Back from a maker of fence-welding cells that sells through dealers. They need a six-axis arc welding arm, complete with floor stand, wire feeder and torch, for about 1,000 cells a year. Today their welders do thin steel tube by hand and they can't find enough of them.

**Work**
- 3 kg at the tool face and 1,437 mm from waist axis to wrist centre.
- The arm must swing stretched out over fixtures 600 mm high.
- At least 180°/s on the three main axes and 360°/s at the wrist.
- The wire must return to the seam within ±0.5 mm.
- The fitted torch must roll at least 120° each way.

**Site**
- It stands on a 550 mm square floor pad. Some dealers have their own risers, with four M16 threads on a 240 mm square, and want the arm without our stand.
- Complete, it may weigh 240 kg, the limit of their lifting gear.
- Spatter, grinding dust, cold starts at 0 °C.

**Connections**
- Their cabinet has the six drives and supplies 200 V. Mean draw 1,000 W. Its cable ends in a size 16 B plug with 72 pins.
- The tool face is ISO 9409-1-31.5-4-M5.
- Feeder and torch are at welding voltage; the arm must not be.

**Service**
- A dealer's fitter should change a motor on site without taking the arm apart.
- A new torch must go on without teaching the seams again.

**Money**
Dealers want to sell it at about €22,000 without cabinet and welding source. That leaves us some €11,000 to make it. We are a machine builder with our own machining and gear cutting, but we can't grind gear teeth, and tooling for any one part should stay below €5,000.

---

**What 1,437 mm asks of the joints**

The shoulder stands 150 mm ahead of the waist. The lower arm is 630 mm long. The forearm's axis runs 95 mm above the elbow and is 650 mm long, so the reach is 150 + 630 + √(95² + 650²) = 1,437 mm.

The worst static case is the arm stretched out level. I estimate 364 N m at the shoulder with feeder, torch and payload, still to be tested. For the wrist I put the 3 kg at 150 mm ahead of the tool face, which is 110 mm from J5: 3 × 9.81 × 0.26 = 7.7 N m.

**Layout: play and weight decide**

| Choice | Option that loses | Chosen |
|---|---|---|
| J1 to J3 reduction | Planetary box with 3 arcmin: 1,437 × 3 × 0.00029 = 1.25 mm at the wrist | Strain wave units, no play in the mesh |
| Lower arm | Fork: its cheeks must clear the J3 motor, 223 mm apart, with a second bearing | One beam beside the joints; about 33 kg × 9.81 × 0.145 m = 47 N m of side tilt |
| J4 drive | Motor in line: it blocks the forearm's centre, so cables wind round outside | Motor alongside, hollow wheel with a 38 mm cable way |
| J4 to J6 reduction | Three more bought reducers, against the cost aim | Our own gears |
| Links beyond J2 | Iron: J2 has 18 N m to spare, or 1.8 kg at 1 m | Aluminium |

**Torque, axis by axis**

| Axis | Need | Rated / peak, N m | Drive |
|---|---|---|---|
| J1 | an estimated 43 kg m² stretched; 433 N m reaches full speed in 0.4 s | 178 / 433 | 750 W, 100:1 |
| J2 | 364 N m | 382 / 802 | 1,400 W, 120:1 |
| J3 | 15 kg at 0.4 m and 3 kg at 0.9 m: 85 N m | 178 / 433 | 750 W, 100:1 |
| J4 | 7.7 N m and the wrist's own weight, wrist bent square | 22 / 50 | 750 W, 148:12 |
| J5 | 7.7 N m and the wrist's own weight | 12.5 / 30 | 200 W, 21:1 |
| J6 | 0.73 kg torch at 140 mm: 1.0 N m; a 3 kg tool 100 mm off the axis: 2.9 N m | 3.5 / 9 | 200 W, 74:12 |

J2's motor gives 4.5 × 120 × 0.75 = 405 N m, so its reducer is the limit. At 215°/s it turns at 4,300 rpm, so this unit runs in oil up to its axis. Sixteen M6 screws hold it to the arm by friction: 16 × 12.5 kN × 0.15 × 0.05 m = 1,500 N m, against 8 × 120 = 960 N m from the brake.

J1's crossed roller bearing carries an estimated 430 N m of tilt, with about 580 allowed in motion. J2's full peak would exceed that, so the controller must ease J2's acceleration with the reach.

J2 and J3 have steel stop posts in rubber jackets. J1 has only a lug and seats for stop blocks.

**A wrist without ground teeth**

The gears are made from tempered 42CrMo4, hobbed on their finished seats, then gas-nitrided outside. No quench distorts them, so the teeth need no grinding. Most of the play is set small or sprung out.

- **J4** is set to 0.04 mm by sliding its motor. With the wrist bent square, the contact tip is 555 mm from the roll axis: 0.04 / 74 × 555 = 0.30 mm. A start at 0 °C closes the mesh by 80 × 10.5×10⁻⁶ × 20 × 2 tan 20° = 0.012 mm, so it stays free.
- **J5** runs on fixed centres. Sprung scissor wheels take up its two slow meshes with 6 × 32 N × 0.027 m = 5.2 N m. The first mesh leaves 0.06 / 31 / 9.55 × 555 = 0.11 mm.
- **J6** has its axis crossing the wire 18 mm beyond the contact tip, so its play hardly moves the arc.

**Pieces and processes**

Below €5,000 of tooling, sand patterns are the way to hollow links at 1,000 a year. Whether each set with its core boxes stays below €5,000 isn't shown until foundries have quoted. Sand casting asks for 1.5° of draft and 2.5 mm of stock on fitting faces.

| Pieces | Material | Process |
|---|---|---|
| Stand | steel S235 | laser-cut and sawn, welded |
| Pedestal, base, turret | cast iron | sand cast, milled |
| Lower arm, elbow casing, gear cover, forearm, wrist body, cable cover | A356-T6 | sand cast, milled |
| Gears | 42CrMo4 | turned or cut from plate, hobbed |
| J4 pipe and sleeve, J5 trunnion | C45 | turned; journals ground |
| Cluster axles | 100Cr6 | turned, hardened, ground |
| Motor adapters, nose ring | 6061-T6 | turned, drilled |
| Cable plates, channel, hood | sheet steel | laser-cut, some bent |
| Wrist gear cover, torch bracket | 5052-H32 | laser-cut; bracket bent |
| Insulators, torch saddle and cap | phenolic laminate | cut, turned or milled |

Iron ends at the turret, where its weight costs J2 nothing. Motors, reducers, bearings, seals, feeder and torch are bought. J1, J3 and J4 share one motor, and J1 and J3 one reducer and adapter.

**Standing above the fixtures**

Stand, pedestal, base and turret put the shoulder at 380 + 280 + 221 = 881 mm. Stretched out, the links hang about 90 mm below it and pass at 790 mm. Without the 380 mm stand they would pass at about 410 mm and hit a 600 mm fixture. The pedestal repeats the 240 mm bolt square, so it also fits a dealer's riser.

**Power, gas and welding current**

The main harness leaves the pedestal, loops to the turret's rear, climbs the lower arm under a steel channel and arches to the elbow. A second harness passes through the J4 wheel. Its J6 wires cross J5 in a flat 400 mm coil that winds like a clock spring.

A 16 mm laminate disc and a laminate saddle part the torch from the arm. A 4 mm plate and bushes do so for the feeder. Dowels and an index pin locate the torch after a change.

**Assembly and service**

Stand, pedestal and base go up first, then the J1 reducer and turret. The lower arm follows with its J2 reducer, then the elbow. Forearm and wrist are built on the bench and bolted on as one unit. Harnesses, covers, feeder and torch come last.

At J1 to J3 the wave generator is smaller than the bore that holds the adapter, so it comes out on its motor while the joint stays together. At J2 and J3 the forearm must first hang in a sling from the dealer's lifting gear, because the brake leaves with the motor and a loose prop can slip and drop the arm on the fitter. J2's oil must be drained. Every main joint has ports for changing its lubricant.

The J5 and J6 motors are screwed on from behind, so that each draws out with its pinion and the wheels stay in. Screwed on from the gear side, they would come off only after the wrist gearing. The screws stand 35 mm from the motor's axis, its body ends at 29 mm there, and half a 3 mm key takes 1.7 mm: 35 − 29 − 1.7 = 4.3 mm stay free for a long key. J5's motor comes out under the cable cover; the wrist must be tied up first, because the brake leaves with the motor. J6's comes out at the wrist's rear cover, with the wrist bent square down. J4's motor takes its brake along too, so the wrist must first hang down below the forearm, or its weight rolls the forearm round.

**Check against the brief**

| Target | Verdict |
|---|---|
| 3 kg | To be tested: within rated torque with its centre up to 150 mm ahead of the tool face and 100 mm off J6's axis, but J2's margin is 5% on an estimate, so the links must be weighed first and lightened if they exceed it |
| 1,437 mm | Met |
| Over 600 mm fixtures | Met by the links at 790 mm; torch cable sag to be tested |
| 180 and 360°/s | Met: 215 to 225 and 425 to 625°/s |
| ±0.5 mm | To be tested; wrist play adds up to about 0.41 mm in all at the gears' tightest place; 20 °C of warming adds 0.012 / 74 × 555 = 0.09 mm, and the run-out of J4's wheel must still be added |
| Torch roll 120° | 140° each way expected, J4 and J6 together; to be tested |
| 550 mm pad | Met by the foot, 480 mm square; the harness loop overhangs the pad at the rear, and the anchors' hold 75 mm from its edge has to be worked out |
| Dealers' risers | Met for the bolts, four M16 on 240 mm; to clear 600 mm fixtures a riser must be over 600 − 410 = 190 mm high, which dealers must confirm |
| 240 kg | Met: 145 + 58 + 7 = 210 kg, partly estimated |
| 200 V, 16 B plug, tool face | Met: 200 V motors, 72-pin socket, four M5 on a 31.5 mm circle; the pin layout must be agreed with the cabinet's |
| 1,000 W mean | To be tested |
| Spatter and dust | Joints sealed, most of the main harness sleeved; to be tested |
| 0 °C start | J4 mesh stays free; whole arm to be tested |
| Insulation | Provided; to be tested |
| Motor change on site | Met at all six joints, though J4's mesh must be set again, and each changed joint's zero at its marks |
| Torch change | Located by pins; to be tested |
| €11,000 | Not costed, which must be done before release; served by three bought reducers instead of six, hobbed gears, sand castings and shared motors |

Known weak spots:
- The J5 coil winds in a tight room and needs a life test.
- A full 3 kg tool outweighs the scissor springs, which suit the lighter torch. It needs stronger ones if it has to hold ±0.5 mm.
- With the torch upright, J5 can't fold right back: the torch's tail would hit the forearm, so the controller must forbid it.
- The supplier must confirm J1's bearing for an emergency stop, estimated at 1,050 N m.

design.py (build123d, millimetres) builds the pieces and their assembly, and ends with product, the parts list, where each made piece names the folder of its shop programs. Its other words: bodies: what moves as one, the first standing still; joins: how the copies of a body hold; joints: a tree, each at 0 in the pose drawn; couples: gears, screws, belts and cables; order: each copy with the way it comes from, and how far; show: about six seconds of the product at work; stands: false if it is held, hung or bolted down; mounted: what a wall, door or bench holds; yearly: how many are made in a year; spec: the ratings, loads, sizes and flows of such a product; drives: what moves each axis; tools: tool points with their payload; harnesses: wires and cables with their ends, holds and runs, cut to length; tolerances: datums, sizes and fits that matter, by piece. Part 1 of 5:

FILE: design.py
"""Six-axis arc welding arm, 3 kg payload and 1,437 mm reach, on pedestal and stand, with wire feeder and torch."""

import math
from collections import namedtuple
from functools import cache
from math import acos, cos, degrees, radians, sin, tan

from build123d import *


# A machined feature: the tool comes from side; level is the finished face or the mouth; at lies on the two other axes.
Cut = namedtuple("Cut", "kind name side level at size depth")
# A turned section: (diameter, z) rows with z rising, and grooves (root diameter, from, to).
Round = namedtuple("Round", "outside inside grooves", defaults=((), ()))
# A flat of sheet metal: corners, holes (size, places), and the folds that hang on its edges.
Leaf = namedtuple("Leaf", "corners holes folds", defaults=((), ()))
Fold = namedtuple("Fold", "at heading width angle leaf")
Sheet = namedtuple("Sheet", "thickness leaf radius", defaults=(0,))
Gear = namedtuple("Gear", "module teeth shift start end play")
Clip = namedtuple("Clip", "bore screw reach")
Stop = namedtuple("Stop", "post sunk buffer screw")
Motor = namedtuple("Motor", "side corners plate pilot spigot circle screw stator brake length shaft reach key socket seal")
Reducer = namedtuple("Reducer", "ring hub seal cam neck length floor wall adapter o_ring screw hub_holes ring_holes motor ratio")


def polar(radius, angle, centre=(0, 0)):
    return centre[0] + radius * cos(radians(angle)), centre[1] + radius * sin(radians(angle))


def ring(circle, count, start=0, centre=(0, 0)):
    return [polar(circle / 2, start + 360 * k / count, centre) for k in range(count)]


def grid(us, vs):
    return [(u, v) for u in us for v in vs]


def shifted(places, by):
    return [(u + by[0], v + by[1]) for u, v in places]


def box(u0, u1, v0, v1, radius=0):
    return [(u0, v0, radius), (u1, v0, radius), (u1, v1, radius), (u0, v1, radius)]


def edges_at(place, heading, width):
    """The two edges of a strip, beside a place on its middle line."""
    return [polar(width / 2, heading + side, place) for side in (-90, 90)]


def both_sides(half):
    """An outline that is symmetric about u = 0, from its right half."""
    return [*half, *((-c[0], *c[1:]) for c in reversed(half) if c[0])]


# ---- Links and pose
STAND_HEIGHT, PEDESTAL_HEIGHT = 380, 280
SHOULDER = (150, 221)  # J2 ahead of J1, and above the base's foot
ARM_LENGTH, ELBOW_RISE, FOREARM_LENGTH, WRIST_LENGTH = 630, 95, 650, 110
POSE = {"J1": 0, "J2": -50, "J3": 0, "J4": 0, "J5": 80, "J6": 0}
RANGES = {"J1": (-180, 180), "J2": (-90, 160), "J3": (-190, 70), "J4": (-190, 190), "J5": (-140, 140), "J6": (-360, 360)}

# ---- Shop practice
CENTRE = [(0, 0)]
STOCK, DRAFT, FIT, PRESS, SNUG, LEAD_IN, GASKET = 2.5, 1.5, 0.04, 0.03, 0.02, 0.5, 0.5
SEAT, PINCH = 0.01, 0.2  # a k5 journal's oversize; the gap that lets screws clamp a bearing's ring
# J4 and J6 are set to their play at the tightest place of a turn, by sliding the motor and the nose ring; a start at 0 C takes 0.012 of it at J4, and 0.004 at J6.
# J5 runs on fixed centres, and sprung scissor wheels take up the play of its two slow meshes.
J4_PLAY, J5_PLAY, SPRUNG_PLAY, J6_PLAY = 0.04, 0.06, 0.08, 0.03  # each gear of a mesh is cut thin by half of it
SLIDE, NOSE_SLIDE, CLOSE = 0.25, 0.1, 0.01  # travel each way of the two sliding seats; play of a ground spigot that centres a gear
MARK, MARK_DEPTH = (10, 2), 1  # a pair of notches across a joint lines up at its zero, for mastering
PITCH = {3: 0.5, 4: 0.7, 5: 0.8, 6: 1, 8: 1.25, 10: 1.5, 12: 1.75, 16: 2}
CLEAR = {3: 3.4, 4: 4.5, 5: 5.5, 6: 6.6, 8: 9, 12: 13, 16: 18}
HEAD = {3: (5.5, 2.5), 4: (7, 3), 5: (8.5, 4), 6: (10, 5), 8: (13, 6), 12: (18, 10), 16: (24, 14)}  # ISO 4762: head, key
WASHER = {4: (4.3, 9, 0.8), 6: (6.4, 12, 1.6), 16: (17, 30, 3)}
PLUG_RING, PLUG_SEAT = {6: (6.2, 10, 1), 8: (8.2, 12, 1)}, 13  # DIN 7603 copper rings; spot face of an M6 plug
DOWEL, DOWEL_LENGTH, TOOLING = 5, 12, 6.6
TRUNK, BUNDLE, TAIL = 18.2, 14.8, 10.6  # radius of the main harness: up to the turret, up to the elbow, and beyond
TIE_NOTCH = 8  # each cable tie lies in a pair of notches or holes, so that it cannot walk

# ---- Stand
FLOOR_SIDE, FLOOR_THICK, TOP_SIDE, TOP_THICK = 480, 16, 290, 20
COLUMN_SIDE, COLUMN_WALL, COLUMN_CORNER = 220, 6, 12
COLUMN_LENGTH = STAND_HEIGHT - FLOOR_THICK - TOP_THICK
ANCHORS, ANCHOR_LENGTH = grid((-200, 200), (-200, 200)), 60  # the studs go on 125 into the concrete, bonded; drawn down to the floor only
FOOT_BOLTS = grid((-120, 120), (-120, 120))
FLOOR_PLATE = Sheet(FLOOR_THICK, Leaf(box(*(-FLOOR_SIDE / 2, FLOOR_SIDE / 2) * 2, 8), [(CLEAR[16], ANCHORS)]))
STAND_TOP = Sheet(TOP_THICK, Leaf(box(*(-TOP_SIDE / 2, TOP_SIDE / 2) * 2, 8), [(120, CENTRE)]))
STAND_TOP_CUTS = [Cut("tap through", "pedestal bolts", "+Z", TOP_THICK, FOOT_BOLTS, 16, TOP_THICK)]
GUSSET = Sheet(10, Leaf([(0, 0), (115, 0), (115, 15), (15, 220), (0, 220)]))

# ---- Servo motors: the flange's face is z = 0, the shaft points to -z, the sockets to +x
LARGE = Motor(130, 165, 12, 110, 6, 145, 8, 115, 155, 219, 22, 45, (6, 28), 23, (25, 40, 7))
MEDIUM = Motor(90, 116, 8, 80, 6, 100, 6, 88, 126, 160, 14, 24, (5, 14), 17, (17, 30, 7))
SMALL = Motor(60, 78, 7, 50, 3, 70, 4, 52, 76, 90, 8, 18, (3, 10), 0, (11, 22, 7))  # servo makers give an 8 mm shaft a 3 mm key
SHAFT_SHOULDER, SEAL_FACE, SOCKET_HEIGHT, STUD_LENGTH = 4, 3, 11, 7  # each motor has a lip seal in its end shield, which keeps grease from brake and encoder
NUT_FLATS, NUT_LENGTH, NUT_WALL = 10, 22, 6.2
DRAW_NUT_CUTS = [Cut("tap", "motor stud", "+Z", 0, CENTRE, 6, 8.5), Cut("tap through", "centre screw", "-Z", -NUT_LENGTH, CENTRE, 4, 11)]

# ---- Strain wave units: the hub's face is z = 0, the motor lies toward +z; each wave generator floats on its Oldham coupling
# J1's crossed roller is the largest that its ring holds. It bears 430 N m of tilt with the arm stretched out, against about 580 allowed while it turns,
# so the controller eases J2's acceleration with the reach; a stop on J2's brake gives 1,050 N m, against a static rating of 3,700.
# J2 turns at 4,300 rpm at top speed, so it runs in oil up to its axis (5,600 rpm allowed, against 4,000 in grease).
SIZE_32 = Reducer(146, 110, 120, 79.5, 25, 30, 4, 22, 11, (94, 2), 5, ring(100, 14), ring(133, 12, 15), MEDIUM, 100)  # J1, J3
SIZE_40 = Reducer(160, 135, 150, 100, 35, 38, 11, 35, 14, (70, 2), 6, ring(122, 16, 11.25), ring(100, 16), LARGE, 120)  # J2
HUB_RECESS, RING_GAP, RING_SEAT, RING_SPIGOT, JOINT_SEAL_WIDTH, HUB_O_RING, J2_HUB_O_RING = 4, 6, 12, 60, 5, (87, 2), (106, 2)
# The wave generators pass the adapter pilots on their motors. They are oval, 80.5 and 101 at the most, and drawn round
SCREW_SEAT_32, SCREW_SEAT_40, SPIGOT_32, SPIGOT_40 = 16, 28, 85, 104
ADAPTER_SCREWS, J2_ADAPTER_SCREWS = ring(128, 5), ring(150, 4, -17)
# JIS B 2401 rings: G80 round the spigot and G75 under the motor's pilot; at J2, G110 round the motor's pilot.
ADAPTER = Round([(SPIGOT_32 - SNUG, 10), (SPIGOT_32 - SNUG, 22), (140, 22), (140, 33)],
                [(40, 10), (40, 17), (30, 17), (30, 24.6), (MEDIUM.pilot, 24.6), (MEDIUM.pilot, 33)], [(80, 13.5, 17.6)])
J2_ADAPTER = Round([(SPIGOT_40 - SNUG, 25), (SPIGOT_40 - SNUG, 35), (166, 35), (166, 49)],
                   [(52, 25), (52, 32), (40, 32), (40, 42.5), (110, 42.5), (110, 46.6), (118, 46.6), (118, 49)], [(100.8, 27.3, 30)])


def adapter_cuts(unit, screw, places):
    top, motor = unit.wall + unit.adapter, unit.motor
    return [Cut("drill", "adapter screws", "+Z", top, places, CLEAR[screw], unit.adapter),
            Cut("tap through", "motor screws", "+Z", top, ring(motor.circle, 4, 45), motor.screw, unit.adapter)]


ADAPTER_CUTS, J2_ADAPTER_CUTS = adapter_cuts(SIZE_32, 5, ADAPTER_SCREWS), adapter_cuts(SIZE_40, 8, J2_ADAPTER_SCREWS)


def hub_seat(axis, hub):
    """The seats of a size 32 unit and its motor adapter in a wall; J1 and J3 share them."""
    outer, inner = hub - HUB_RECESS, hub + SIZE_32.wall
    return [Cut("disc", "reducer face", "-" + axis, outer, CENTRE, 156, STOCK),
            Cut("bore", "reducer pilot", "-" + axis, outer, CENTRE, SIZE_32.hub, HUB_RECESS),
            Cut("bore", "adapter pilot", "-" + axis, hub, CENTRE, SPIGOT_32, SIZE_32.wall + STOCK + 1),
            Cut("round", "O-ring seat", "-" + axis, hub, CENTRE, HUB_O_RING[0] + 2.2 * HUB_O_RING[1], 0.8 * HUB_O_RING[1]),
            Cut("drill", "hub screws", "-" + axis, hub, SIZE_32.hub_holes, CLEAR[5], SIZE_32.wall + STOCK),
            Cut("tap through", "adapter screws", "-" + axis, outer, ADAPTER_SCREWS, 5, inner - outer + STOCK),
            Cut("disc", "adapter face", "+" + axis, inner, CENTRE, 146, STOCK),
            Cut("chamfer", "adapter pilot", "+" + axis, inner, CENTRE, SPIGOT_32, 1),
            Cut("sink", "hub screw heads", "+" + axis, inner, SIZE_32.hub_holes, 10, SIZE_32.wall - SCREW_SEAT_32)]


def ring_seat(axis, level, centre):
    """The seat of a size 32 unit's outer ring."""
    return [Cut("round", "reducer face", "+" + axis, level + STOCK, [centre], 160, STOCK),
            Cut("bore", "reducer pilot", "+" + axis, level, [centre], RING_SPIGOT, 4),
            Cut("tap", "ring screws", "+" + axis, level, shifted(SIZE_32.ring_holes, centre), 5, 14)]


# ---- Pedestal and base: z = 0 is the base's foot
FOOT_SIDE = 283
FOOT = box(*(-FOOT_SIDE / 2, FOOT_SIDE / 2) * 2, 20)
SOLE, SOLE_TOP, SOLE_PAD, HEAD_UNDER, HEAD_EDGE, HOOD_SEAT = -PEDESTAL_HEIGHT, -256, -251, -26, 9, 142
PEDESTAL_COLUMN = [(x, y, radius) for y, x, radius in both_sides([(72, 134, 10), (95, 110, 20), (95, 84, 10), (101, 76, 8), (101, 54, 8), (95, 46, 10),
                                                                  (95, 33, 5), (80, 33, 5), (80, 102, 14), (62, 120, 8)])]
PEDESTAL_RIB = [(-34, SOLE_TOP - 2), (50, SOLE_TOP - 2), (50, -194)]
WINDOW_MIDDLE, MULLION = -112, box(124, 140, TRUNK, TRUNK + 10, 3)  # the harness is tied to the mullion
PANEL_FACE, BULKHEAD_FACE, PANEL_THICK, PANEL_FOOT_SCREWS, BULKHEAD_SCREWS = -18, 78, 4, grid([8], (-39, 39)), grid([60], (-63, 63))
PANEL_BEND, FRAME_EARTH, EARTH_SCREW = SOLE_TOP + 2 * PANEL_THICK, [(38, 60)], [(50, 20)]
HOOD_ROWS = (-55, 35, 55)
HOOD_SCREWS = shifted(grid((-62, 62), HOOD_ROWS), (0, WINDOW_MIDDLE))
PEDESTAL_CUTS = [Cut("face", "sole", "-Z", SOLE, CENTRE, (290, 290), STOCK),
                 Cut("drill", "foot bolts", "-Z", SOLE, FOOT_BOLTS, CLEAR[16], SOLE_PAD - SOLE),
                 Cut("tap through", "panel and earth screws", "-Z", SOLE, PANEL_FOOT_SCREWS + BULKHEAD_SCREWS + FRAME_EARTH, 6, SOLE_TOP - SOLE),
                 Cut("drill", "room for the earth screw's tip", "-Z", SOLE, EARTH_SCREW, TOOLING, SOLE_TOP - SOLE),
                 Cut("face", "head", "+Z", 0, CENTRE, (290, 290), STOCK),
                 Cut("tap through", "base bolts", "+Z", 0, FOOT_BOLTS, 16, -HEAD_UNDER)]
NOTCH, PEDESTAL_TOOLING = 8, grid((-36, 36), (-122, 122))  # tooling holes
PEDESTAL_JIG = [Cut("drill", "tooling holes", "+Z", -NOTCH, PEDESTAL_TOOLING, TOOLING, -NOTCH - HEAD_UNDER),
                Cut("drill", "tooling holes", "-Z", SOLE + NOTCH, PEDESTAL_TOOLING, TOOLING, SOLE_TOP - SOLE - NOTCH),
                Cut("tap", "hood screws", "+X", HOOD_SEAT, HOOD_SCREWS, 6, 12)]
J1_HUB, BASE_THICK, BASE_BOLT_SEAT = 73, 32, 30
BASE_TOP = J1_HUB - SIZE_32.length
BASE_ARCH = both_sides([(68, -5), (55, 10, 5), (42, 11, 5), (34, 20, 5)])
BASE_TOOLING = grid((-49, 49), (-116, 116))
J1_LUG = 127  # a cell that must limit J1 bolts stop blocks into the path of the turret's lug
J1_STOP_SEATS = [polar(J1_LUG, angle) for angle in (-135, 135)]
BASE_JIG = [Cut("drill", "tooling holes", "+Z", 37, BASE_TOOLING, TOOLING, 29)]
BASE_CUTS = [Cut("face", "sole", "-Z", 0, CENTRE, (290, 290), STOCK),
             Cut("drill", "base bolts", "-Z", 0, FOOT_BOLTS, CLEAR[16], BASE_THICK),
             *ring_seat("Z", BASE_TOP, (0, 0)),
             Cut("sink", "bolt seats", "+Z", BASE_THICK, FOOT_BOLTS + J1_STOP_SEATS, 32, BASE_THICK - BASE_BOLT_SEAT),
             Cut("tap", "J1 stop seats", "+Z", BASE_BOLT_SEAT, J1_STOP_SEATS, 12, 20)]

# ---- Connector box, on (y, z): panel and tray, a bulkhead across the column, and a cover over both
# A bead of sealant closes the gaps to the casting
MAIN_SOCKET, GAS_INLET, FEEDER_SOCKET, BATTERY, BATTERY_LEAD = (-16, -221), (60, -201), (60, -229), (0, -141), (44, -141)
MAIN_SOCKET_SCREWS = shifted(grid((-51.5, 51.5), (-16, 16)), MAIN_SOCKET)  # heavy-duty housing, size 16 B
LEAD_HOLE, INLET_SHANK, GAS_THREAD, FEEDER_THREAD = 10, 12, 12, 16
BATTERY_SCREWS = shifted(grid((-26.4, 26.4), [0]), BATTERY)
CELL, CELL_LENGTH, CELL_PITCH, BOX_DEPTH = 26.2, 50, 26.4, 29  # IEC R14
BOARD_AT, BOARD_SIZE, BOARD_THICK, STANDOFF = (86, 0), (84, 50), 1.6, 8
BOARD_HOLES = grid((-37, 37), (-20, 20))
ROOF, BOX_HALF, BOX_THICK, TRAY_ROOT, BOX_SCREWS = -189, 76.5, 2, PANEL_FACE + 2 * PANEL_THICK, grid((-66, 66), [-178])
TRAY = Leaf(both_sides([(76, 0), (76, 12, 5), (46, 12, 5), (46, 122, 5)]), [(7, [(y, x - TRAY_ROOT) for x, y in PANEL_FOOT_SCREWS])])
PANEL = Sheet(PANEL_THICK, Leaf(both_sides([(76, PANEL_BEND), (76, ROOF, 3)]), [((82, 35), [MAIN_SOCKET])], [Fold((0, PANEL_BEND), -90, 152, 90, TRAY)]), PANEL_THICK)
PANEL_CUTS = [Cut("tap through", "socket screws", "-Z", 0, MAIN_SOCKET_SCREWS, 4, PANEL_THICK),
              Cut("tap fine", "gas inlet", "-Z", 0, [GAS_INLET], GAS_THREAD, PANEL_THICK), Cut("tap fine", "feeder socket", "-Z", 0, [FEEDER_SOCKET], FEEDER_THREAD, PANEL_THICK),
              Cut("tap through", "earth screw", "-Y", SOLE_TOP, [(y, x - PANEL_FACE) for x, y in EARTH_SCREW], 4, PANEL_THICK),
              Cut("tap through", "standoffs", "-Y", SOLE_TOP, shifted(BOARD_HOLES, (BOARD_AT[1], BOARD_AT[0] - PANEL_FACE)), 3, PANEL_THICK)]
BULKHEAD_KINK, BULKHEAD_LEAN, GROMMET_AT, GROMMET_HOLE = -111, 30, (0, 58), 46
BULKHEAD_HEAD = Leaf(both_sides([(78.5, 0), (78.5, 91, 5)]), [(GROMMET_HOLE, [GROMMET_AT])])
BULKHEAD_FOOT = Leaf(both_sides([(11, 0), (11, 24, 4)]), [(7, [(0, BULKHEAD_FACE - PANEL_THICK - BULKHEAD_SCREWS[0][0])])])
BULKHEAD = Sheet(PANEL_THICK, Leaf(both_sides([(52, ROOF + 5, 8), (52, PANEL_BEND), (74, PANEL_BEND), (78.5, PANEL_BEND + 10), (78.5, BULKHEAD_KINK)]), [(LEAD_HOLE, [BATTERY_LEAD])],
                                   [Fold((0, BULKHEAD_KINK), 90, 157, -BULKHEAD_LEAN, BULKHEAD_HEAD), *(Fold((y, PANEL_BEND), -90, 22, -90, BULKHEAD_FOOT) for _, y in BULKHEAD_SCREWS)]), PANEL_THICK)
BULKHEAD_CUTS = [Cut("tap through", "battery box and cover screws", "+Z", PANEL_THICK, BATTERY_SCREWS + BOX_SCREWS, 4, PANEL_THICK)]
BOX_FRONT, BOX_EDGE, BOX_CHEEK = BULKHEAD_FACE - 2 * BOX_THICK, BOX_HALF - BOX_THICK, Leaf(both_sides([(44, 0), (44, ROOF - BOX_THICK - SOLE_TOP - 2, 3)]))
BOX_LIP = Leaf(both_sides([(BOX_EDGE - 1, 0), (BOX_EDGE - 1, 13, 3)]), [(5, shifted(BOX_SCREWS, (0, -ROOF - 2 * BOX_THICK)))])
BOX_COVER = Sheet(BOX_THICK, Leaf(box(PANEL_FACE, BOX_FRONT, -BOX_EDGE, BOX_EDGE), (), [Fold((BOX_FRONT, 0), 0, 2 * BOX_EDGE - 2, 90, BOX_LIP),
                                                                                         *(Fold((PANEL_FACE + 44, side * BOX_EDGE), side * 90, 88, -90, BOX_CHEEK) for side in (-1, 1))]), BOX_THICK)
HOOD_DEPTH = 44
HOOD_LIPS = [Leaf(both_sides([(78, 0), (78, 20, 4)]), [(7.5, [(side * z, 11) for z in HOOD_ROWS])]) for side in (-1, 1)]
HOOD_SIDES = [Leaf(both_sides([(52, 0), (52, 3), (78, HOOD_DEPTH - 3), (78, HOOD_DEPTH)]), (), [Fold((0, HOOD_DEPTH), 90, 156, 90, lip)]) for lip in HOOD_LIPS]
HOOD_SLOPE = Leaf(box(-44, 44, 0, 48))
HOOD = Sheet(2, Leaf(box(-45, 45, -54, 54), (), [Fold((45, 0), 0, 104, -90, HOOD_SIDES[0]), Fold((-45, 0), 180, 104, -90, HOOD_SIDES[1]),
                                                 Fold((0, 54), 90, 88, -62, HOOD_SLOPE), Fold((0, -54), -90, 88, -62, HOOD_SLOPE)]), 2)

# ---- Turret
J2_HUB, TURRET_UNDER, TURRET_WALL, DECK, LIFT_PAD = -99, J1_HUB - HUB_RECESS, (-77, -100), 122, 310
J2_OUTER, J2_INNER = J2_HUB - HUB_RECESS, J2_HUB + SIZE_40.wall
TURRET_SIDE = [(-95, 70, 6), (145, 70, 10), (223, 150, 8), (196, 196), (92, 276), (-95, 108, 10)]
TURRET_FLOOR = [(-125, -60, 12), (-92, -90), (140, -90), (140, 22, 20), (62, 88, 50), (-125, 88, 16)]
TURRET_CHIN = [(84, 72), (143, 72), (217, 149, 6), (196, 190), (84, 190)]
TURRET_WEB = [(-80, 80), (14, 80), (14, 92), (-56, 136), (-80, 136)]
STOP_RADIUS, BUMPER_HEIGHT, STOP_SEAT, STOP_BOSS_ENDS = 111, 20, 8, (-52, -62)
SHOULDER_STOP, ELBOW_STOP = Stop(30, 20, 44, 45), Stop(24, 6, 30, 30)  # each post stands in a bore, which takes the blow off its screw
STOP_SLEEVE, ELBOW_STOP_SLEEVE = (Round([(stop.post - FIT, -stop.sunk), (stop.post - FIT, BUMPER_HEIGHT)], [(CLEAR[12], -stop.sunk), (CLEAR[12], STOP_SEAT), (18.5, STOP_SEAT), (18.5, BUMPER_HEIGHT)])
                                  for stop in (SHOULDER_STOP, ELBOW_STOP))
J2_STOPS = [polar(STOP_RADIUS, angle, SHOULDER) for angle in (-102, -148)]
SIDE_BOSSES, DECK_SCREWS = [(-71, 86), (84, 86)], grid([-106], (-22, 22))
SHOULDER_EYE, REAR_EYE, J1_GREASE_PORT, J1_PLUG = (SHOULDER[0], -84), (-101, 68), [(0, 81)], -98.5
J1_OUTLET, J2_DRAIN, J2_DRAIN_SEAT = 86.5, [(-84, SHOULDER[1] - 42.3)], 226  # second ports, for changing the lubricant
NAME_PLATE = Sheet(1, Leaf(box(-35, 29, 113, 152, 2)))
FLOOR_TOOLING, WALL_TOOLING = [(-76, -62), (-105, -56), (96, -30), (108, 22), (74, 56), (-64, 72)], [(-22, 130), (22, 130), (36, 190)]
TURRET_CUTS = [*hub_seat("Z", J1_HUB),
               Cut("drill", "tooling holes", "-Z", TURRET_UNDER + 2, FLOOR_TOOLING, TOOLING, 22),
               Cut("drill", "tooling holes", "-Y", TURRET_WALL[1], WALL_TOOLING, TOOLING, TURRET_WALL[0] - TURRET_WALL[1]),
               Cut("face", "deck", "+Z", DECK, [(-103, 23)], (42, 130), STOCK),
               Cut("tap", "cable plate", "+Z", DECK, DECK_SCREWS, 8, 13),
               Cut("tap", "rear eyebolt", "+Z", DECK, [REAR_EYE], 10, 20),
               Cut("sink", "lifting pad", "+Z", LIFT_PAD + STOCK, [SHOULDER_EYE], 32, STOCK),
               Cut("tap", "shoulder eyebolt", "+Z", LIFT_PAD, [SHOULDER_EYE], 10, 20),
               Cut("face", "J2 reducer face", "-Y", J2_OUTER, [(75, 188)], (330, 240), STOCK),
               Cut("bore", "J2 reducer pilot", "-Y", J2_OUTER, [SHOULDER], SIZE_40.hub, HUB_RECESS),
               Cut("round", "J2 adapter pilot", "-Y", J2_HUB, [SHOULDER], SPIGOT_40, SIZE_40.wall + STOCK + 1),
               Cut("round", "J2 O-ring seat", "-Y", J2_HUB, [SHOULDER], J2_HUB_O_RING[0] + 2.2 * J2_HUB_O_RING[1], 0.8 * J2_HUB_O_RING[1]),
               Cut("notch", "J2 zero mark", "-Y", J2_OUTER, [polar(83, 0, SHOULDER)], MARK, MARK_DEPTH),
               Cut("drill", "J2 hub screws", "-Y", J2_HUB, shifted(SIZE_40.hub_holes, SHOULDER), CLEAR[SIZE_40.screw], SCREW_SEAT_40),
               *(Cut("bore", "stop seat", "-Y", J2_OUTER, [place], SHOULDER_STOP.post, SHOULDER_STOP.sunk) for place in J2_STOPS),
               Cut("tap", "front stop", "-Y", J2_OUTER + SHOULDER_STOP.sunk, J2_STOPS[:1], 12, 20),
               Cut("tap through", "rear stop", "-Y", J2_OUTER + SHOULDER_STOP.sunk, J2_STOPS[1:], 12, STOP_BOSS_ENDS[1] - J2_OUTER - SHOULDER_STOP.sunk),
               Cut("tap", "dress bosses", "-Y", J2_OUTER, SIDE_BOSSES, 8, 15),
               Cut("sink", "J1 plug seat", "-Y", TURRET_WALL[1], J1_GREASE_PORT, PLUG_SEAT, J1_PLUG - TURRET_WALL[1]),
               Cut("tap", "J1 grease port", "-Y", J1_PLUG, J1_GREASE_PORT, 6, 10),
               Cut("drill", "J1 grease way", "-Y", J1_PLUG, J1_GREASE_PORT, 5, -J1_PLUG - SPIGOT_32 / 2),
               Cut("disc", "J2 adapter face", "+Y", J2_INNER, [SHOULDER], 172, STOCK),
               Cut("chamfer", "J2 adapter pilot", "+Y", J2_INNER, [SHOULDER], SPIGOT_40, 1),
               Cut("sink", "J2 hub screw heads", "+Y", J2_INNER, shifted(SIZE_40.hub_holes, SHOULDER), 11, SIZE_40.wall - SCREW_SEAT_40),
               Cut("sink", "J1 outlet seat", "+Y", J1_OUTLET + 1.5, J1_GREASE_PORT, PLUG_SEAT, 1.5),
               Cut("tap", "J1 grease outlet", "+Y", J1_OUTLET, J1_GREASE_PORT, 6, 10),
               Cut("drill", "J1 outlet way", "+Y", J1_OUTLET, J1_GREASE_PORT, 5, J1_OUTLET - SPIGOT_32 / 2),
               Cut("tap", "J2 adapter screws", "+Y", J2_INNER, shifted([(u, -v) for u, v in J2_ADAPTER_SCREWS], SHOULDER), 8, 13),
               Cut("sink", "J2 drain seat", "+X", J2_DRAIN_SEAT + STOCK, J2_DRAIN, PLUG_SEAT, STOCK),
               Cut("tap", "J2 drain", "+X", J2_DRAIN_SEAT, J2_DRAIN, 6, 10),
               Cut("drill", "J2 drain way", "+X", J2_DRAIN_SEAT, J2_DRAIN, 5, 50)]
TONGUE_ROOT, TONGUE_DROP, TONGUE_TIES = -160, 45, (50, 25)
DECK_TIE, DECK_END_TIE, DECK_END_HEADING = (-110, -130), (-86, -229), -57
CABLE_PLATE = Sheet(6, Leaf([(-82, 42, 5), (-135, 42, 10), (TONGUE_ROOT + 8, 17, 5), (TONGUE_ROOT, 17), (TONGUE_ROOT, -17), (TONGUE_ROOT + 8, -17, 5), (-127, -60, 20),
                             (-127, -196, 30), (-92, -250, 5), (-64, -232, 5), (-93, -186, 10), (-93, -50, 10), (-82, -40, 5)],
                            [(CLEAR[8], DECK_SCREWS), (TIE_NOTCH, edges_at(DECK_TIE, -90, 34) + edges_at(DECK_END_TIE, DECK_END_HEADING, 34))],
                            [Fold((TONGUE_ROOT, 0), 180, 34, -TONGUE_DROP, Leaf(both_sides([(17, 0), (17, 67, 6)]), [(TIE_NOTCH, grid((-17, 17), TONGUE_TIES))]))]), 8)
GUARD = Sheet(3, Leaf([(-86, 36), (-120, 36, 5), (-120, -36, 5), (-86, -36)], [(CLEAR[8], DECK_SCREWS)],
                      [Fold((-86, 0), 0, 72, 90, Leaf(both_sides([(36, 0), (36, 81, 28)])))]), 3)

# ---- Lower arm: z runs from J2 to J3. Rows: z, from, to (along the pull), middle and half size across it, corner radius
J3_HUB, ELBOW = -78, (0, ARM_LENGTH)
ARM_FACE, ARM_SCREW_SEAT, ARM_CAP, J3_PLUG = J3_HUB - SIZE_32.length, -150, -144, -140
ARM_ROWS = [(-10, -66, 66, -143, 12, 8), (45, -68, 68, -152, 23, 10), (120, -56, 56, -154, 24, 11), (200, -46, 46, -154, 24, 11),
            (340, -45, 45, -145, 23, 11), (480, -46, 46, -136, 22, 11), (550, -57, 57, -133, 20, 11), (590, -65, 65, -127, 14, 9), (625, -68, 68, -122, 9, 6)]
ARM_ROOM_ROWS = [(88, -52, 52, -154, 16, 6), (120, -48, 48, -154, 16, 6), (200, -38, 38, -154, 16, 6), (340, -37, 37, -145, 15, 6),
                 (480, -38, 38, -136, 14, 6), (550, -49, 49, -133, 12, 6)]
ARM_WINDOWS, ARM_OVAL = grid([0], (165, 320, 465)), (0, 116)
CHANNEL_THICK, CHANNEL_FOOT, CHANNEL_KINK, CHANNEL_RUN, CHANNEL_LEAN, CHANNEL_EAR = 2.5, -210, 196, 276, 4, 29
CHANNEL_HEAD = CHANNEL_FOOT + CHANNEL_RUN * sin(radians(CHANNEL_LEAN)) + 3 * CHANNEL_THICK * (1 - cos(radians(CHANNEL_LEAN)))
CHANNEL_TOP = CHANNEL_KINK + CHANNEL_RUN * cos(radians(CHANNEL_LEAN)) + 3 * CHANNEL_THICK * sin(radians(CHANNEL_LEAN))
LOW_EARS, HIGH_EARS = (grid((-CHANNEL_EAR, CHANNEL_EAR), [z]) for z in (176, CHANNEL_TOP + 22))
CHANNEL_WALL = Leaf(both_sides([(124, 0), (124, 20, 5)]))
CHANNEL_FLARE, CHANNEL_TIE, WEB_TIES = 30, 20, (12, 176, 264)
CHANNEL_TONGUE = Leaf(both_sides([(18, 0), (18, 30, 3)]), [(TIE_NOTCH, grid((-18, 18), [CHANNEL_TIE])), (6, [(-5, CHANNEL_TIE)])])
CHANNEL_END = Leaf(both_sides([(20, 0), (20, 10, 2), (39, 10, 6), (39, 34, 6), (18, 34, 3), (18, 39)]), [(7, grid((-CHANNEL_EAR, CHANNEL_EAR), [22]))],
                   [Fold((0, 39), 90, 36, CHANNEL_FLARE, CHANNEL_TONGUE)])
CHANNEL_WEB = Leaf(box(-20, 20, 0, CHANNEL_RUN), [(5, grid((-12, 12), (48, *WEB_TIES)))],
                   [Fold((0, CHANNEL_RUN), 90, 40, CHANNEL_LEAN, CHANNEL_END),
                    Fold((20, CHANNEL_RUN / 2), 0, 248, -90, CHANNEL_WALL), Fold((-20, CHANNEL_RUN / 2), 180, 248, -90, CHANNEL_WALL)])
CHANNEL = Sheet(CHANNEL_THICK, Leaf(both_sides([(18, 159), (18, 164, 3), (39, 164, 6), (39, 188, 6), (20, 188, 2), (20, CHANNEL_KINK)]), [(7, LOW_EARS)],
                                    [Fold((0, CHANNEL_KINK), 90, 40, -CHANNEL_LEAN, CHANNEL_WEB), Fold((0, 159), -90, 36, CHANNEL_FLARE, CHANNEL_TONGUE)]), CHANNEL_THICK)
SPARE_TAPS = 22  # beside each channel screw, for the user's own hoses
# One buffer on the casing meets either end of a crescent on the arm, 4 degrees past J3's limits.
J3_STOP_RADIUS, J3_OVERRUN, J3_LUG, J3_LUG_TOP = 95, 4, (83, 103), -88
J3_STOP_ANGLE = 90 + sum(RANGES["J3"]) / 2
J3_LUG_HALF = 90 + J3_STOP_ANGLE - RANGES["J3"][1] - J3_OVERRUN - degrees(math.asin(ELBOW_STOP.buffer / 2 / J3_STOP_RADIUS))
J2_LUG, J2_LUG_AT, J2_LUG_TOP = (64, 26), (0, 101), -106  # it meets a buffer 3 degrees past each of J2's limits
LOW_TOOLING, HIGH_TOOLING = [*ARM_WINDOWS, *grid((-40, 40), [101])], grid((-33, 33), [543])
ARM_JIG = [Cut("drill", "tooling holes", "+Y", ARM_FACE - 1, LOW_TOOLING, TOOLING, 70), Cut("drill", "tooling holes", "+Y", J3_LUG_TOP, HIGH_TOOLING, TOOLING, 68)]
ARM_CUTS = [Cut("disc", "J2 face", "+Y", ARM_FACE, CENTRE, 174, STOCK),
            Cut("bore", "J2 reducer seat", "+Y", ARM_FACE, CENTRE, SIZE_40.ring, ARM_FACE - J2_HUB + SIZE_40.length),
            Cut("drill", "J2 ring screws", "+Y", J2_HUB - SIZE_40.length, SIZE_40.ring_holes, CLEAR[SIZE_40.screw], 16),
            Cut("notch", "J2 and J3 zero marks", "+Y", ARM_FACE, [(86, 0), (-76, ARM_LENGTH)], MARK, MARK_DEPTH),
            *ring_seat("Y", ARM_FACE, ELBOW),
            Cut("round", "J2 screw seat", "-Y", ARM_SCREW_SEAT - STOCK, CENTRE, 114, STOCK),
            Cut("sink", "J3 plug seat", "-Y", J3_PLUG - 2, [ELBOW], 18, 2),
            Cut("tap through", "J3 grease port", "-Y", J3_PLUG, [ELBOW], 8, 28),
            Cut("tap through", "J2 oil level port", "-Y", ARM_SCREW_SEAT, CENTRE, 8, 13),
            Cut("face", "low channel seats", "-Y", CHANNEL_FOOT, [(0, LOW_EARS[0][1] + SPARE_TAPS / 2)], (80, 44), STOCK),
            Cut("face", "high channel seats", "-Y", CHANNEL_HEAD, [(0, HIGH_EARS[0][1] - SPARE_TAPS / 2)], (80, 44), STOCK),
            Cut("tap", "low channel screws", "-Y", CHANNEL_FOOT, LOW_EARS + shifted(LOW_EARS, (0, SPARE_TAPS)), 6, 12),
            Cut("tap", "high channel screws", "-Y", CHANNEL_HEAD, HIGH_EARS + shifted(HIGH_EARS, (0, -SPARE_TAPS)), 6, 12)]

# ---- Elbow casing and J4: x runs along the forearm from J3
J4_AXIS, J4_ANGLE, J4_MOTOR_FACE = (0, ELBOW_RISE), 20, 71
J4_WHEEL_TEETH, J4_PINION_TEETH = Gear(1, 148, -0.4, 128, 138, J4_PLAY), Gear(1, 12, 0.4, -67.2, -57, J4_PLAY)
J4_CENTRES = (J4_WHEEL_TEETH.teeth + J4_PINION_TEETH.teeth) / 2
J4_PINION_AXIS = polar(J4_CENTRES, J4_ANGLE, J4_AXIS)
CASE_RADIUS, LOBE_RADIUS, CASE_REAR, CASE_FLOOR, CASE_SPLIT, COVER_RIM, COVER_FRONT = 91, 42, 100, 116, 132, 157, 168
COVER_BACK, J4_BEARING_AT, J4_BEARING, FOREARM_ROOT, PIPE_END = CASE_SPLIT + GASKET, 140, (70, 100, 13), 169, 90
CASE_SCREWS = [*(polar(84, J4_ANGLE + a, J4_AXIS) for a in range(45, 316, 45)), *(polar(33, J4_ANGLE + a, J4_PINION_AXIS) for a in (-45, 45))]
CASE_DOWELS = [polar(84, J4_ANGLE + a, J4_AXIS) for a in (67, 247)]
FOREARM_SCREWS, CLAMP_SCREWS, J4_ADAPTER_SCREWS, J4_SPIGOT, J4_BORE = ring(58, 8, 22.5), ring(112, 8), grid((-20, 20), (-52.5, 52.5)), 46, 38
SHAFT_SCREWS, SHAFT_DOWEL, WHEEL_DOWEL = ring(58, 2), [polar(29, 90)], [polar(29, 270)]  # they keep pipe, wheel and sleeve together and clocked while the forearm is off
PIPE_LIP = 8.4  # a diaphragm grommet shuts the pipe; its greased lip turns on the harness's sleeve
J4_EARS, J4_NOSE, PIPE_ROOM, GUSSET_TIP = 128, 42, 74, 152
CASING_SIDE = [(-20, 80), (-40, 0), (20, -72), (58, -80, 20), (GUSSET_TIP, -18, 6), (GUSSET_TIP, 13, 5), (112, 13), (112, 140), (96, 140, 10), (80, 113, 8), (60, 113, 8), (55, 80, 3.5)]
CASING_POCKETS = [[(78, -57, 3), (144, -13, 3), (144, 4, 3), (78, -46, 3)], [(63, 86, 5), (72, 106, 4), (95, 106, 4), (95, 88, 5), (80, 74, 5)]]
CASING_WEB = [(-76, -40), (-16, -40), (38, 16), (0, 60), (-76, 60)]
FEEDER_PAD, FEEDER_PAD_SCREWS = 194, grid([116], (-25, 25))
PLATE_PAD, PLATE_SCREWS, SHELF_PAD, SHELF_SCREWS = -96, grid([108], (74, 96)), 82, grid((-6, 40), [-68])
J4_INLET, J4_INLET_SEAT, J4_OUTLET, J4_OUTLET_SEAT = [(123, J4_PINION_AXIS[1])], 115, [polar(63, 110, J4_AXIS)], 102.5  # grease ports
MOTOR_PLATE, MOTOR_PAD = box(0, 110, 62, 184, 6), (MEDIUM.side, J4_EARS - 4)
J3_STOP, CASING_TOOLING = polar(J3_STOP_RADIUS, J3_STOP_ANGLE), grid([88], (-26, 16))  # tooling holes
J3_OUTLET, J3_OUTLET_SEAT = [(-72, 11)], -73
CASING_CUTS = [Cut("disc", "cover face", "+X", CASE_SPLIT, [J4_AXIS], 2 * CASE_RADIUS + 3, STOCK),
               Cut("disc", "cover face at the pinion", "+X", CASE_SPLIT, [J4_PINION_AXIS], 124, STOCK),
               Cut("round", "wheel room", "+X", CASE_SPLIT, [J4_AXIS], 154, 8),
               Cut("round", "pipe passage", "+X", CASE_FLOOR, [J4_AXIS], PIPE_ROOM, 8),
               Cut("bore", "J4 adapter passage", "+X", CASE_SPLIT, [J4_PINION_AXIS], J4_NOSE, 36),
               Cut("tap", "cover screws", "+X", CASE_SPLIT, CASE_SCREWS, 5, 12),
               Cut("ream", "cover dowels", "+X", CASE_SPLIT, CASE_DOWELS, DOWEL, 6),
               Cut("drill", "dowel vents", "+X", CASE_SPLIT, CASE_DOWELS, CLEAR[4], CASE_SPLIT - CASE_REAR),
               Cut("disc", "rear face", "-X", CASE_REAR, [J4_AXIS], 106, STOCK),
               Cut("face", "J4 adapter face", "-X", CASE_REAR, [J4_PINION_AXIS], (MEDIUM.side + 8, J4_EARS + 4), STOCK),
               Cut("bore", "rear seal seat", "-X", CASE_REAR, [J4_AXIS], 90, 10),
               Cut("tap", "J4 adapter screws", "-X", CASE_REAR, shifted(J4_ADAPTER_SCREWS, J4_PINION_AXIS), 6, 11),
               Cut("sink", "J3 outlet seat", "-X", J3_OUTLET_SEAT - 3, J3_OUTLET, PLUG_SEAT, 3),
               Cut("tap", "J3 grease outlet", "-X", J3_OUTLET_SEAT, J3_OUTLET, 6, 10),
               Cut("drill", "J3 outlet way", "-X", J3_OUTLET_SEAT, J3_OUTLET, 5, 36),
               *hub_seat("Y", J3_HUB),
               Cut("notch", "J3 zero mark", "-Y", J3_HUB - HUB_RECESS, [(-73, 0)], MARK, MARK_DEPTH),
               Cut("drill", "tooling holes", "-Y", J3_HUB - HUB_RECESS + 2, CASING_TOOLING, TOOLING, 22),
               Cut("sink", "buffer seat", "-Y", J3_HUB - HUB_RECESS - STOCK, [J3_STOP], 36, STOCK),
               Cut("bore", "stop seat", "-Y", J3_HUB - HUB_RECESS, [J3_STOP], ELBOW_STOP.post, ELBOW_STOP.sunk),
               Cut("tap through", "stop", "-Y", J3_HUB - HUB_RECESS + ELBOW_STOP.sunk, [J3_STOP], 12, 18),
               Cut("sink", "grease inlet seat", "+Y", J4_INLET_SEAT + 2, J4_INLET, PLUG_SEAT, 2),
               Cut("tap through", "grease inlet", "+Y", J4_INLET_SEAT, J4_INLET, 6, 20),
               Cut("sink", "grease outlet seat", "-X", CASE_REAR - STOCK, J4_OUTLET, PLUG_SEAT, J4_OUTLET_SEAT - CASE_REAR + STOCK),
               Cut("tap through", "grease outlet", "-X", J4_OUTLET_SEAT, J4_OUTLET, 6, CASE_FLOOR - J4_OUTLET_SEAT),
               Cut("face", "plate pad", "-Y", PLATE_PAD, [(116, 85)], (36, 50), STOCK),
               Cut("tap", "plate screws", "-Y", PLATE_PAD, PLATE_SCREWS, 6, 11),
               Cut("face", "feeder pad", "+Z", FEEDER_PAD, [(116, 0)], (36, 84), STOCK),
               Cut("tap", "feeder bracket", "+Z", FEEDER_PAD, FEEDER_PAD_SCREWS, 8, 16),
               Cut("pocket", "shelf pad", "+Z", SHELF_PAD + STOCK, [(15, -68)], (78, 36), STOCK),
               Cut("tap", "shelf screws", "+Z", SHELF_PAD, SHELF_SCREWS, 6, 11)]
GEAR_COVER_CUTS = [Cut("face", "joint face", "-X", COVER_BACK, [(12, 95)], (220, 190), STOCK),
                   Cut("round", "wheel room", "-X", COVER_BACK, [J4_AXIS], 154, J4_BEARING_AT + PINCH - COVER_BACK),
                   Cut("round", "pinion room", "-X", COVER_BACK, [J4_PINION_AXIS], 24, 13),
                   Cut("bore", "bearing seat", "-X", J4_BEARING_AT + PINCH, [J4_AXIS], J4_BEARING[1], J4_BEARING[2] - PINCH),
                   Cut("round", "shoulder", "-X", 153, [J4_AXIS], 92, 6),
                   Cut("drill", "cover screws", "-X", COVER_BACK, CASE_SCREWS, CLEAR[5], 27),
                   Cut("tap", "clamp screws", "-X", J4_BEARING_AT + PINCH, shifted(CLAMP_SCREWS, J4_AXIS), 4, 9),
                   Cut("ream", "dowels", "-X", COVER_BACK, CASE_DOWELS, DOWEL + FIT, 7),
                   Cut("drill", "dowel vents", "-X", COVER_BACK, CASE_DOWELS, CLEAR[4], 27),
                   Cut("face", "front", "+X", COVER_FRONT, [J4_AXIS], (130, 130), STOCK),
                   Cut("bore", "seal seat", "+X", COVER_FRONT, [J4_AXIS], 100, 10),
                   Cut("notch", "J4 zero mark", "+X", COVER_FRONT, [polar(58, 0, J4_AXIS)], MARK, MARK_DEPTH),
                   Cut("sink", "screw seats", "+X", COVER_RIM + 1, CASE_SCREWS, 10, 1)]
J4_WHEEL = Round([(149.2, 128), (149.2, 138), (80, 138), (80, J4_BEARING_AT)], [(J4_SPIGOT, 128), (J4_SPIGOT, J4_BEARING_AT)])
J4_PIPE = Round([(70, PIPE_END), (70, 128), (J4_SPIGOT - FIT, 128), (J4_SPIGOT - FIT, 132)], [(J4_BORE, PIPE_END), (J4_BORE, 132)])
J4_SLEEVE = Round([(J4_SPIGOT - CLOSE, 136), (J4_SPIGOT - CLOSE, J4_BEARING_AT + PINCH), (70, J4_BEARING_AT + PINCH), (70, 153), (80, 153), (80, FOREARM_ROOT), (J4_SPIGOT - FIT, FOREARM_ROOT), (J4_SPIGOT - FIT, 173)],
                  [(J4_BORE, 136), (J4_BORE, 173)])
J4_WHEEL_CUTS = [Cut("groove", "web", "+Z", 138, CENTRE, (82, 132), 6), Cut("drill", "forearm and shaft screws", "+Z", J4_BEARING_AT, FOREARM_SCREWS + SHAFT_SCREWS, CLEAR[5], 12),
                 Cut("ream", "dowel", "+Z", J4_BEARING_AT, WHEEL_DOWEL, DOWEL + SNUG, 7)]
J4_PIPE_CUTS = [Cut("drill", "forearm and shaft screws", "+Z", 128, FOREARM_SCREWS + SHAFT_SCREWS, CLEAR[5], 128 - PIPE_END)]
J4_SLEEVE_CUTS = [Cut("drill", "forearm screws", "+Z", FOREARM_ROOT, FOREARM_SCREWS, CLEAR[5], FOREARM_ROOT - J4_BEARING_AT), Cut("ream", "forearm dowel", "+Z", FOREARM_ROOT, SHAFT_DOWEL, DOWEL, 6),
                  Cut("tap", "shaft screws", "-Z", J4_BEARING_AT + PINCH, SHAFT_SCREWS, 5, 12), Cut("ream", "wheel dowel", "-Z", J4_BEARING_AT + PINCH, WHEEL_DOWEL, DOWEL, 6)]
J4_CLAMP = Sheet(3, Leaf(124, [(90, CENTRE), (CLEAR[4], CLAMP_SCREWS)]))
J4_ADAPTER_FOOT, J4_ADAPTER_SEAT, PINION_BEARING_AT = J4_MOTOR_FACE - CASE_REAR + GASKET, -20, -41
J4_ADAPTER = Round([(J4_NOSE - 2 * SLIDE, -44), (J4_NOSE - 2 * SLIDE, J4_ADAPTER_FOOT), (J4_EARS, J4_ADAPTER_FOOT), (J4_EARS, J4_ADAPTER_SEAT), (MEDIUM.corners, J4_ADAPTER_SEAT), (MEDIUM.corners, -GASKET)],
                   [(29, -44), (29, PINION_BEARING_AT - 1), (32 + SNUG, PINION_BEARING_AT - 1), (32 + SNUG, -30), (34, -29), (34, J4_ADAPTER_SEAT), (MEDIUM.pilot, J4_ADAPTER_SEAT), (MEDIUM.pilot, -GASKET)])
J4_ADAPTER_CUTS = [Cut("flats", "ears", "-Z", J4_ADAPTER_FOOT, CENTRE, (MEDIUM.side, J4_EARS + 1), J4_ADAPTER_SEAT - J4_ADAPTER_FOOT + 1),
                   Cut("round", "room for the J4 pipe", "-Z", J4_ADAPTER_FOOT, [polar(J4_CENTRES, -J4_ANGLE)], PIPE_ROOM - 2, CASE_REAR - PIPE_END + 6),
                   Cut("flats", "square flange", "+Z", -GASKET, CENTRE, (MEDIUM.side, MEDIUM.side), -GASKET - J4_ADAPTER_SEAT),
                   Cut("drill", "adapter screws", "+Z", J4_ADAPTER_SEAT, J4_ADAPTER_SCREWS, CLEAR[6], 9),
                   Cut("tap", "motor screws", "+Z", -GASKET, ring(MEDIUM.circle, 4, 45), 6, 11)]
PINION_JOURNAL = 20 + SEAT  # the inner ring is pressed on; the outer slides into its bore by hand, with retaining compound
J4_PINION = Round([(14.8, -67.2), (14.8, -49), (PINION_JOURNAL, -46.4), (PINION_JOURNAL, PINION_BEARING_AT + 7), (23, PINION_BEARING_AT + 7), (23, -30), (28, -30), (28, -SHAFT_SHOULDER)],
                  [(CLEAR[4], -67.2), (CLEAR[4], -46.5), (MEDIUM.shaft, -46.5), (MEDIUM.shaft, -SHAFT_SHOULDER)], [(10, J4_PINION_TEETH.end, -49), (19, PINION_BEARING_AT - 1.3, PINION_BEARING_AT)])
J4_PINION_CUTS = [Cut("notch", "keyway", "+Z", -SHAFT_SHOULDER, [(6.6, 0)], (10, MEDIUM.key[0]), 17.5)]
ELBOW_TIE, ELBOW_TIE_HEADING = (197, 104), 110
ELBOW_PLATE = Sheet(4, Leaf([(98, 62, 5), (196, 62, 8), (202, 46, 4), (230, 56, 4), (206, 122, 4), (178, 112, 4), (184, 92, 5), (135, 92, 10), (124, 108, 5), (98, 108, 5)],
                            [(CLEAR[6], PLATE_SCREWS), (TIE_NOTCH, edges_at(ELBOW_TIE, ELBOW_TIE_HEADING, 31))]))
SHELF_TIE, TWIST_TIE = (5, -44), (60, 0)
SHELF = Sheet(3, Leaf([(-42, -28, 4), (-18, -28, 5), (-18, -80, 4), (50, -80, 4), (50, -10, 4), (68, -10, 3), (68, 10, 3), (40, 10, 6), (24, 27, 5), (-42, 27, 5)],
                      [(CLEAR[6], SHELF_SCREWS), ((12, 4), shifted(grid([0], (-8, 8)), SHELF_TIE)), (6, edges_at(TWIST_TIE, 0, 20))]))

# ---- Circlip of the J4 pinion, DIN 471
EXTERNAL_CIRCLIP_T = 1.2  # ring thickness
EXTERNAL_CIRCLIP_LUG = 4  # height of the lugs, across the ring
EXTERNAL_CIRCLIP_B = 2.6  # ring's width opposite the gap
EXTERNAL_CIRCLIP_HOLE = 2  # plier holes
EXTERNAL_CIRCLIP_WIDE = 4  # width of a lug, along the ring
EXTERNAL_CIRCLIP_GROOVE = 19  # groove diameter
EXTERNAL_CIRCLIP_GAP = 3.6  # gap between the lugs, fitted

# ---- Needle bearing of the J5 clusters, HK0810
NEEDLE_BEARING_BORE = 8  # shaft diameter, inside the needles
NEEDLE_BEARING_OD = 12  # outside diameter, once pressed in
NEEDLE_BEARING_L = 10
NEEDLE_BEARING_NEEDLE = 1.5  # needle diameter
NEEDLE_BEARING_N = 15  # needles
NEEDLE_BEARING_WALL = 0.5  # cup wall

# ---- Wire feeder
# The feeder's body is at welding voltage: a laminate plate and four bushes part it from its bracket
FEEDER_SEAT, FEEDER_PLATE, BUSH, BUSH_COLLAR = FEEDER_PAD + 6, 4, 9, 3
FEEDER_FOOT, FEEDER_SCREWS, WIRE_LINE, FEEDER_MOTOR, FEEDER_REAR, OUTLET_END = FEEDER_SEAT + FEEDER_PLATE, grid((-45, 45), (36, 84)), (60, 285), (0, 275), -62, 262
BRUSH_CAPS, BRUSH_FACE = ring(68, 2, 10, FEEDER_MOTOR), -52
FEEDER_INSULATOR = Sheet(FEEDER_PLATE, Leaf(box(FEEDER_REAR - 5, 67, 17, 103, 5), [(BUSH + 0.2, FEEDER_SCREWS)]))

FEEDER_INLETS, INLET_FACE, CURRENT_SOCKET = {"gas": (-80, 248), "control": (-78, 222)}, 36, (84, 228)
VALVE_AT, VALVE_TOP, VALVE_OUTLET, BOOT_GAS_INLET = [(139, 0)], FEEDER_FOOT + 16, (164, 0, FEEDER_FOOT + 8), (150, WIRE_LINE[0], WIRE_LINE[1] + 20)
FEEDER_BRACKET = Sheet(FEEDER_SEAT - FEEDER_PAD, Leaf([(130, -38, 6), (130, 38, 6), (70, 100, 20), (-85, 100, 8), (-85, 15, 8), (45, 15, 20), (95, -38, 10)],
                               [(CLEAR[8], FEEDER_PAD_SCREWS), (BUSH + 0.2, FEEDER_SCREWS)]))

# ---- Forearm and J5: rows as for the lower arm, along x
FOREARM_ROWS = [(FOREARM_ROOT - STOCK, -35, 35, 0, 35.4, 34), (250, -35, 35, 0, 35.4, 34), (330, -35, 35, 0, 35.4, 34), (362, -36, 42, 0, 41, 30), (395, -41, 55.5, 0, 47, 22),
                (440, -61, 55.5, 0, 48, 15), (482, -76.5, 55.5, 0, 48, 9), (520, -76.5, 55.5, 0, 48, 6), (620, -76.5, 55.5, 0, 48, 6), (715, -76.5, 55.5, 0, 48, 6)]
FOREARM_ROOM_ROWS = [(190, -20, 20, 0, 20.3, 19), (215, -29, 29, 0, 29.4, 28), (330, -29, 29, 0, 29.4, 28), (362, -30, 33, 0, 32, 25), (395, -33, 42, 0, 39, 18),
                     (440, -53, 42, 0, 41, 12), (468, -62, 42, 0, 41, 10)]
J5_AXIS, J5_STAGE = (FOREARM_LENGTH, 0), 45
J5_MOTOR_AXIS, *J5_AXLES = [(FOREARM_LENGTH - k * J5_STAGE, 0) for k in (3, 2, 1)]
CHEEK, GEAR_FLOOR, GEAR_FACE, CABLE_FACE, WRIST_BEARING, WRIST_SEAL = 42, 53, 74, 53, (40, 52, 7), (40, 47, 4)
FOREARM_NOSE = [(683, 60), (709, 30, 10), (709, -30, 10), (683, -60), (730, -60), (730, 60)]
FORK_GAP = [(530, 60), (552, 28, 10), (552, -28, 10), (530, -60), (730, -60), (730, 60)]
GEAR_ROOM = [(496, -12, 11), (530, -31, 11), (550, -35.5, 11), (600, -36, 11), (687, -36, 33), (687, 36, 33), (600, 36, 11), (550, 35.5, 11), (530, 31, 11), (496, 12, 11)]
GEAR_LID_OUTLINE = [(462, 0, 25), (500, -45, 12), (695, -45, 6), (708, -30, 10), (708, 30, 10), (695, 45, 6), (500, 45, 12)]
GEAR_LID_SCREWS = [(483, 0), *grid((521, 585, 637), (-40, 40)), *grid([697], (-30, 30))]
GEAR_LID_PLUGS, GEAR_LID_THICK, GEAR_LID_FACE = grid((519, 681), [0]), 6, GEAR_FACE + GASKET
GEAR_LID = Sheet(GEAR_LID_THICK, Leaf(GEAR_LID_OUTLINE))
GEAR_LID_CUTS = [Cut("drill", "lid screws", "+Z", GEAR_LID_THICK, GEAR_LID_SCREWS, CLEAR[4], GEAR_LID_THICK),
                 Cut("tap through", "grease ports", "+Z", GEAR_LID_THICK, GEAR_LID_PLUGS, 6, GEAR_LID_THICK)]
AXLE, AXLE_FOOT, AXLE_HEAD, AXLE_SEAT, AXLE_TOP = 8, 12, 7, 9, GEAR_LID_FACE + 3.5
CLUSTER_AXLE = Round([(AXLE_FOOT - SNUG, GEAR_FLOOR - AXLE_SEAT), (AXLE_FOOT - SNUG, GEAR_FLOOR), (AXLE, GEAR_FLOOR), (AXLE, GEAR_LID_FACE - PINCH),
                      (AXLE_HEAD - SNUG, GEAR_LID_FACE - PINCH), (AXLE_HEAD - SNUG, AXLE_TOP)])
GEAR_LID_SEATS = [Cut("flat ream", "axles", "-Z", 0, J5_AXLES, AXLE_HEAD, 3.8)]
CABLE_LID_OUTLINE = [(392, -30, 14), (470, -44, 60), (694, -44, 10), (707, -29, 12), (707, 29, 12), (694, 44, 10), (470, 44, 60), (392, 30, 14)]
CABLE_LID_ROOM = [(408, -22, 8), (470, -33, 40), (686, -33, 20), (686, 33, 20), (470, 33, 40), (408, 22, 8)]
CABLE_LID_SCREWS, CABLE_LID_TOP, CABLE_LID_SEAT = [(400, 0), *grid((480, 590), (-38.5, 38.5)), *grid([696], (-24, 24))], 69, 62
CABLE_LID_CUTS = [Cut("face", "joint face", "-Y", CABLE_FACE, [(550, 0)], (320, 92), STOCK),
                  Cut("drill", "lid screws", "-Y", CABLE_FACE, CABLE_LID_SCREWS, CLEAR[4], CABLE_LID_SEAT - CABLE_FACE),
                  Cut("sink", "screw seats", "+Y", CABLE_LID_TOP, CABLE_LID_SCREWS, 8, CABLE_LID_TOP - CABLE_LID_SEAT)]
BAR_FACE, WIDE_CLIP, NARROW_CLIP, SHORT_CLIP = 4, Clip(7.5, 4, 10), Clip(5.2, 4, 10), Clip(5.2, 3, 7)
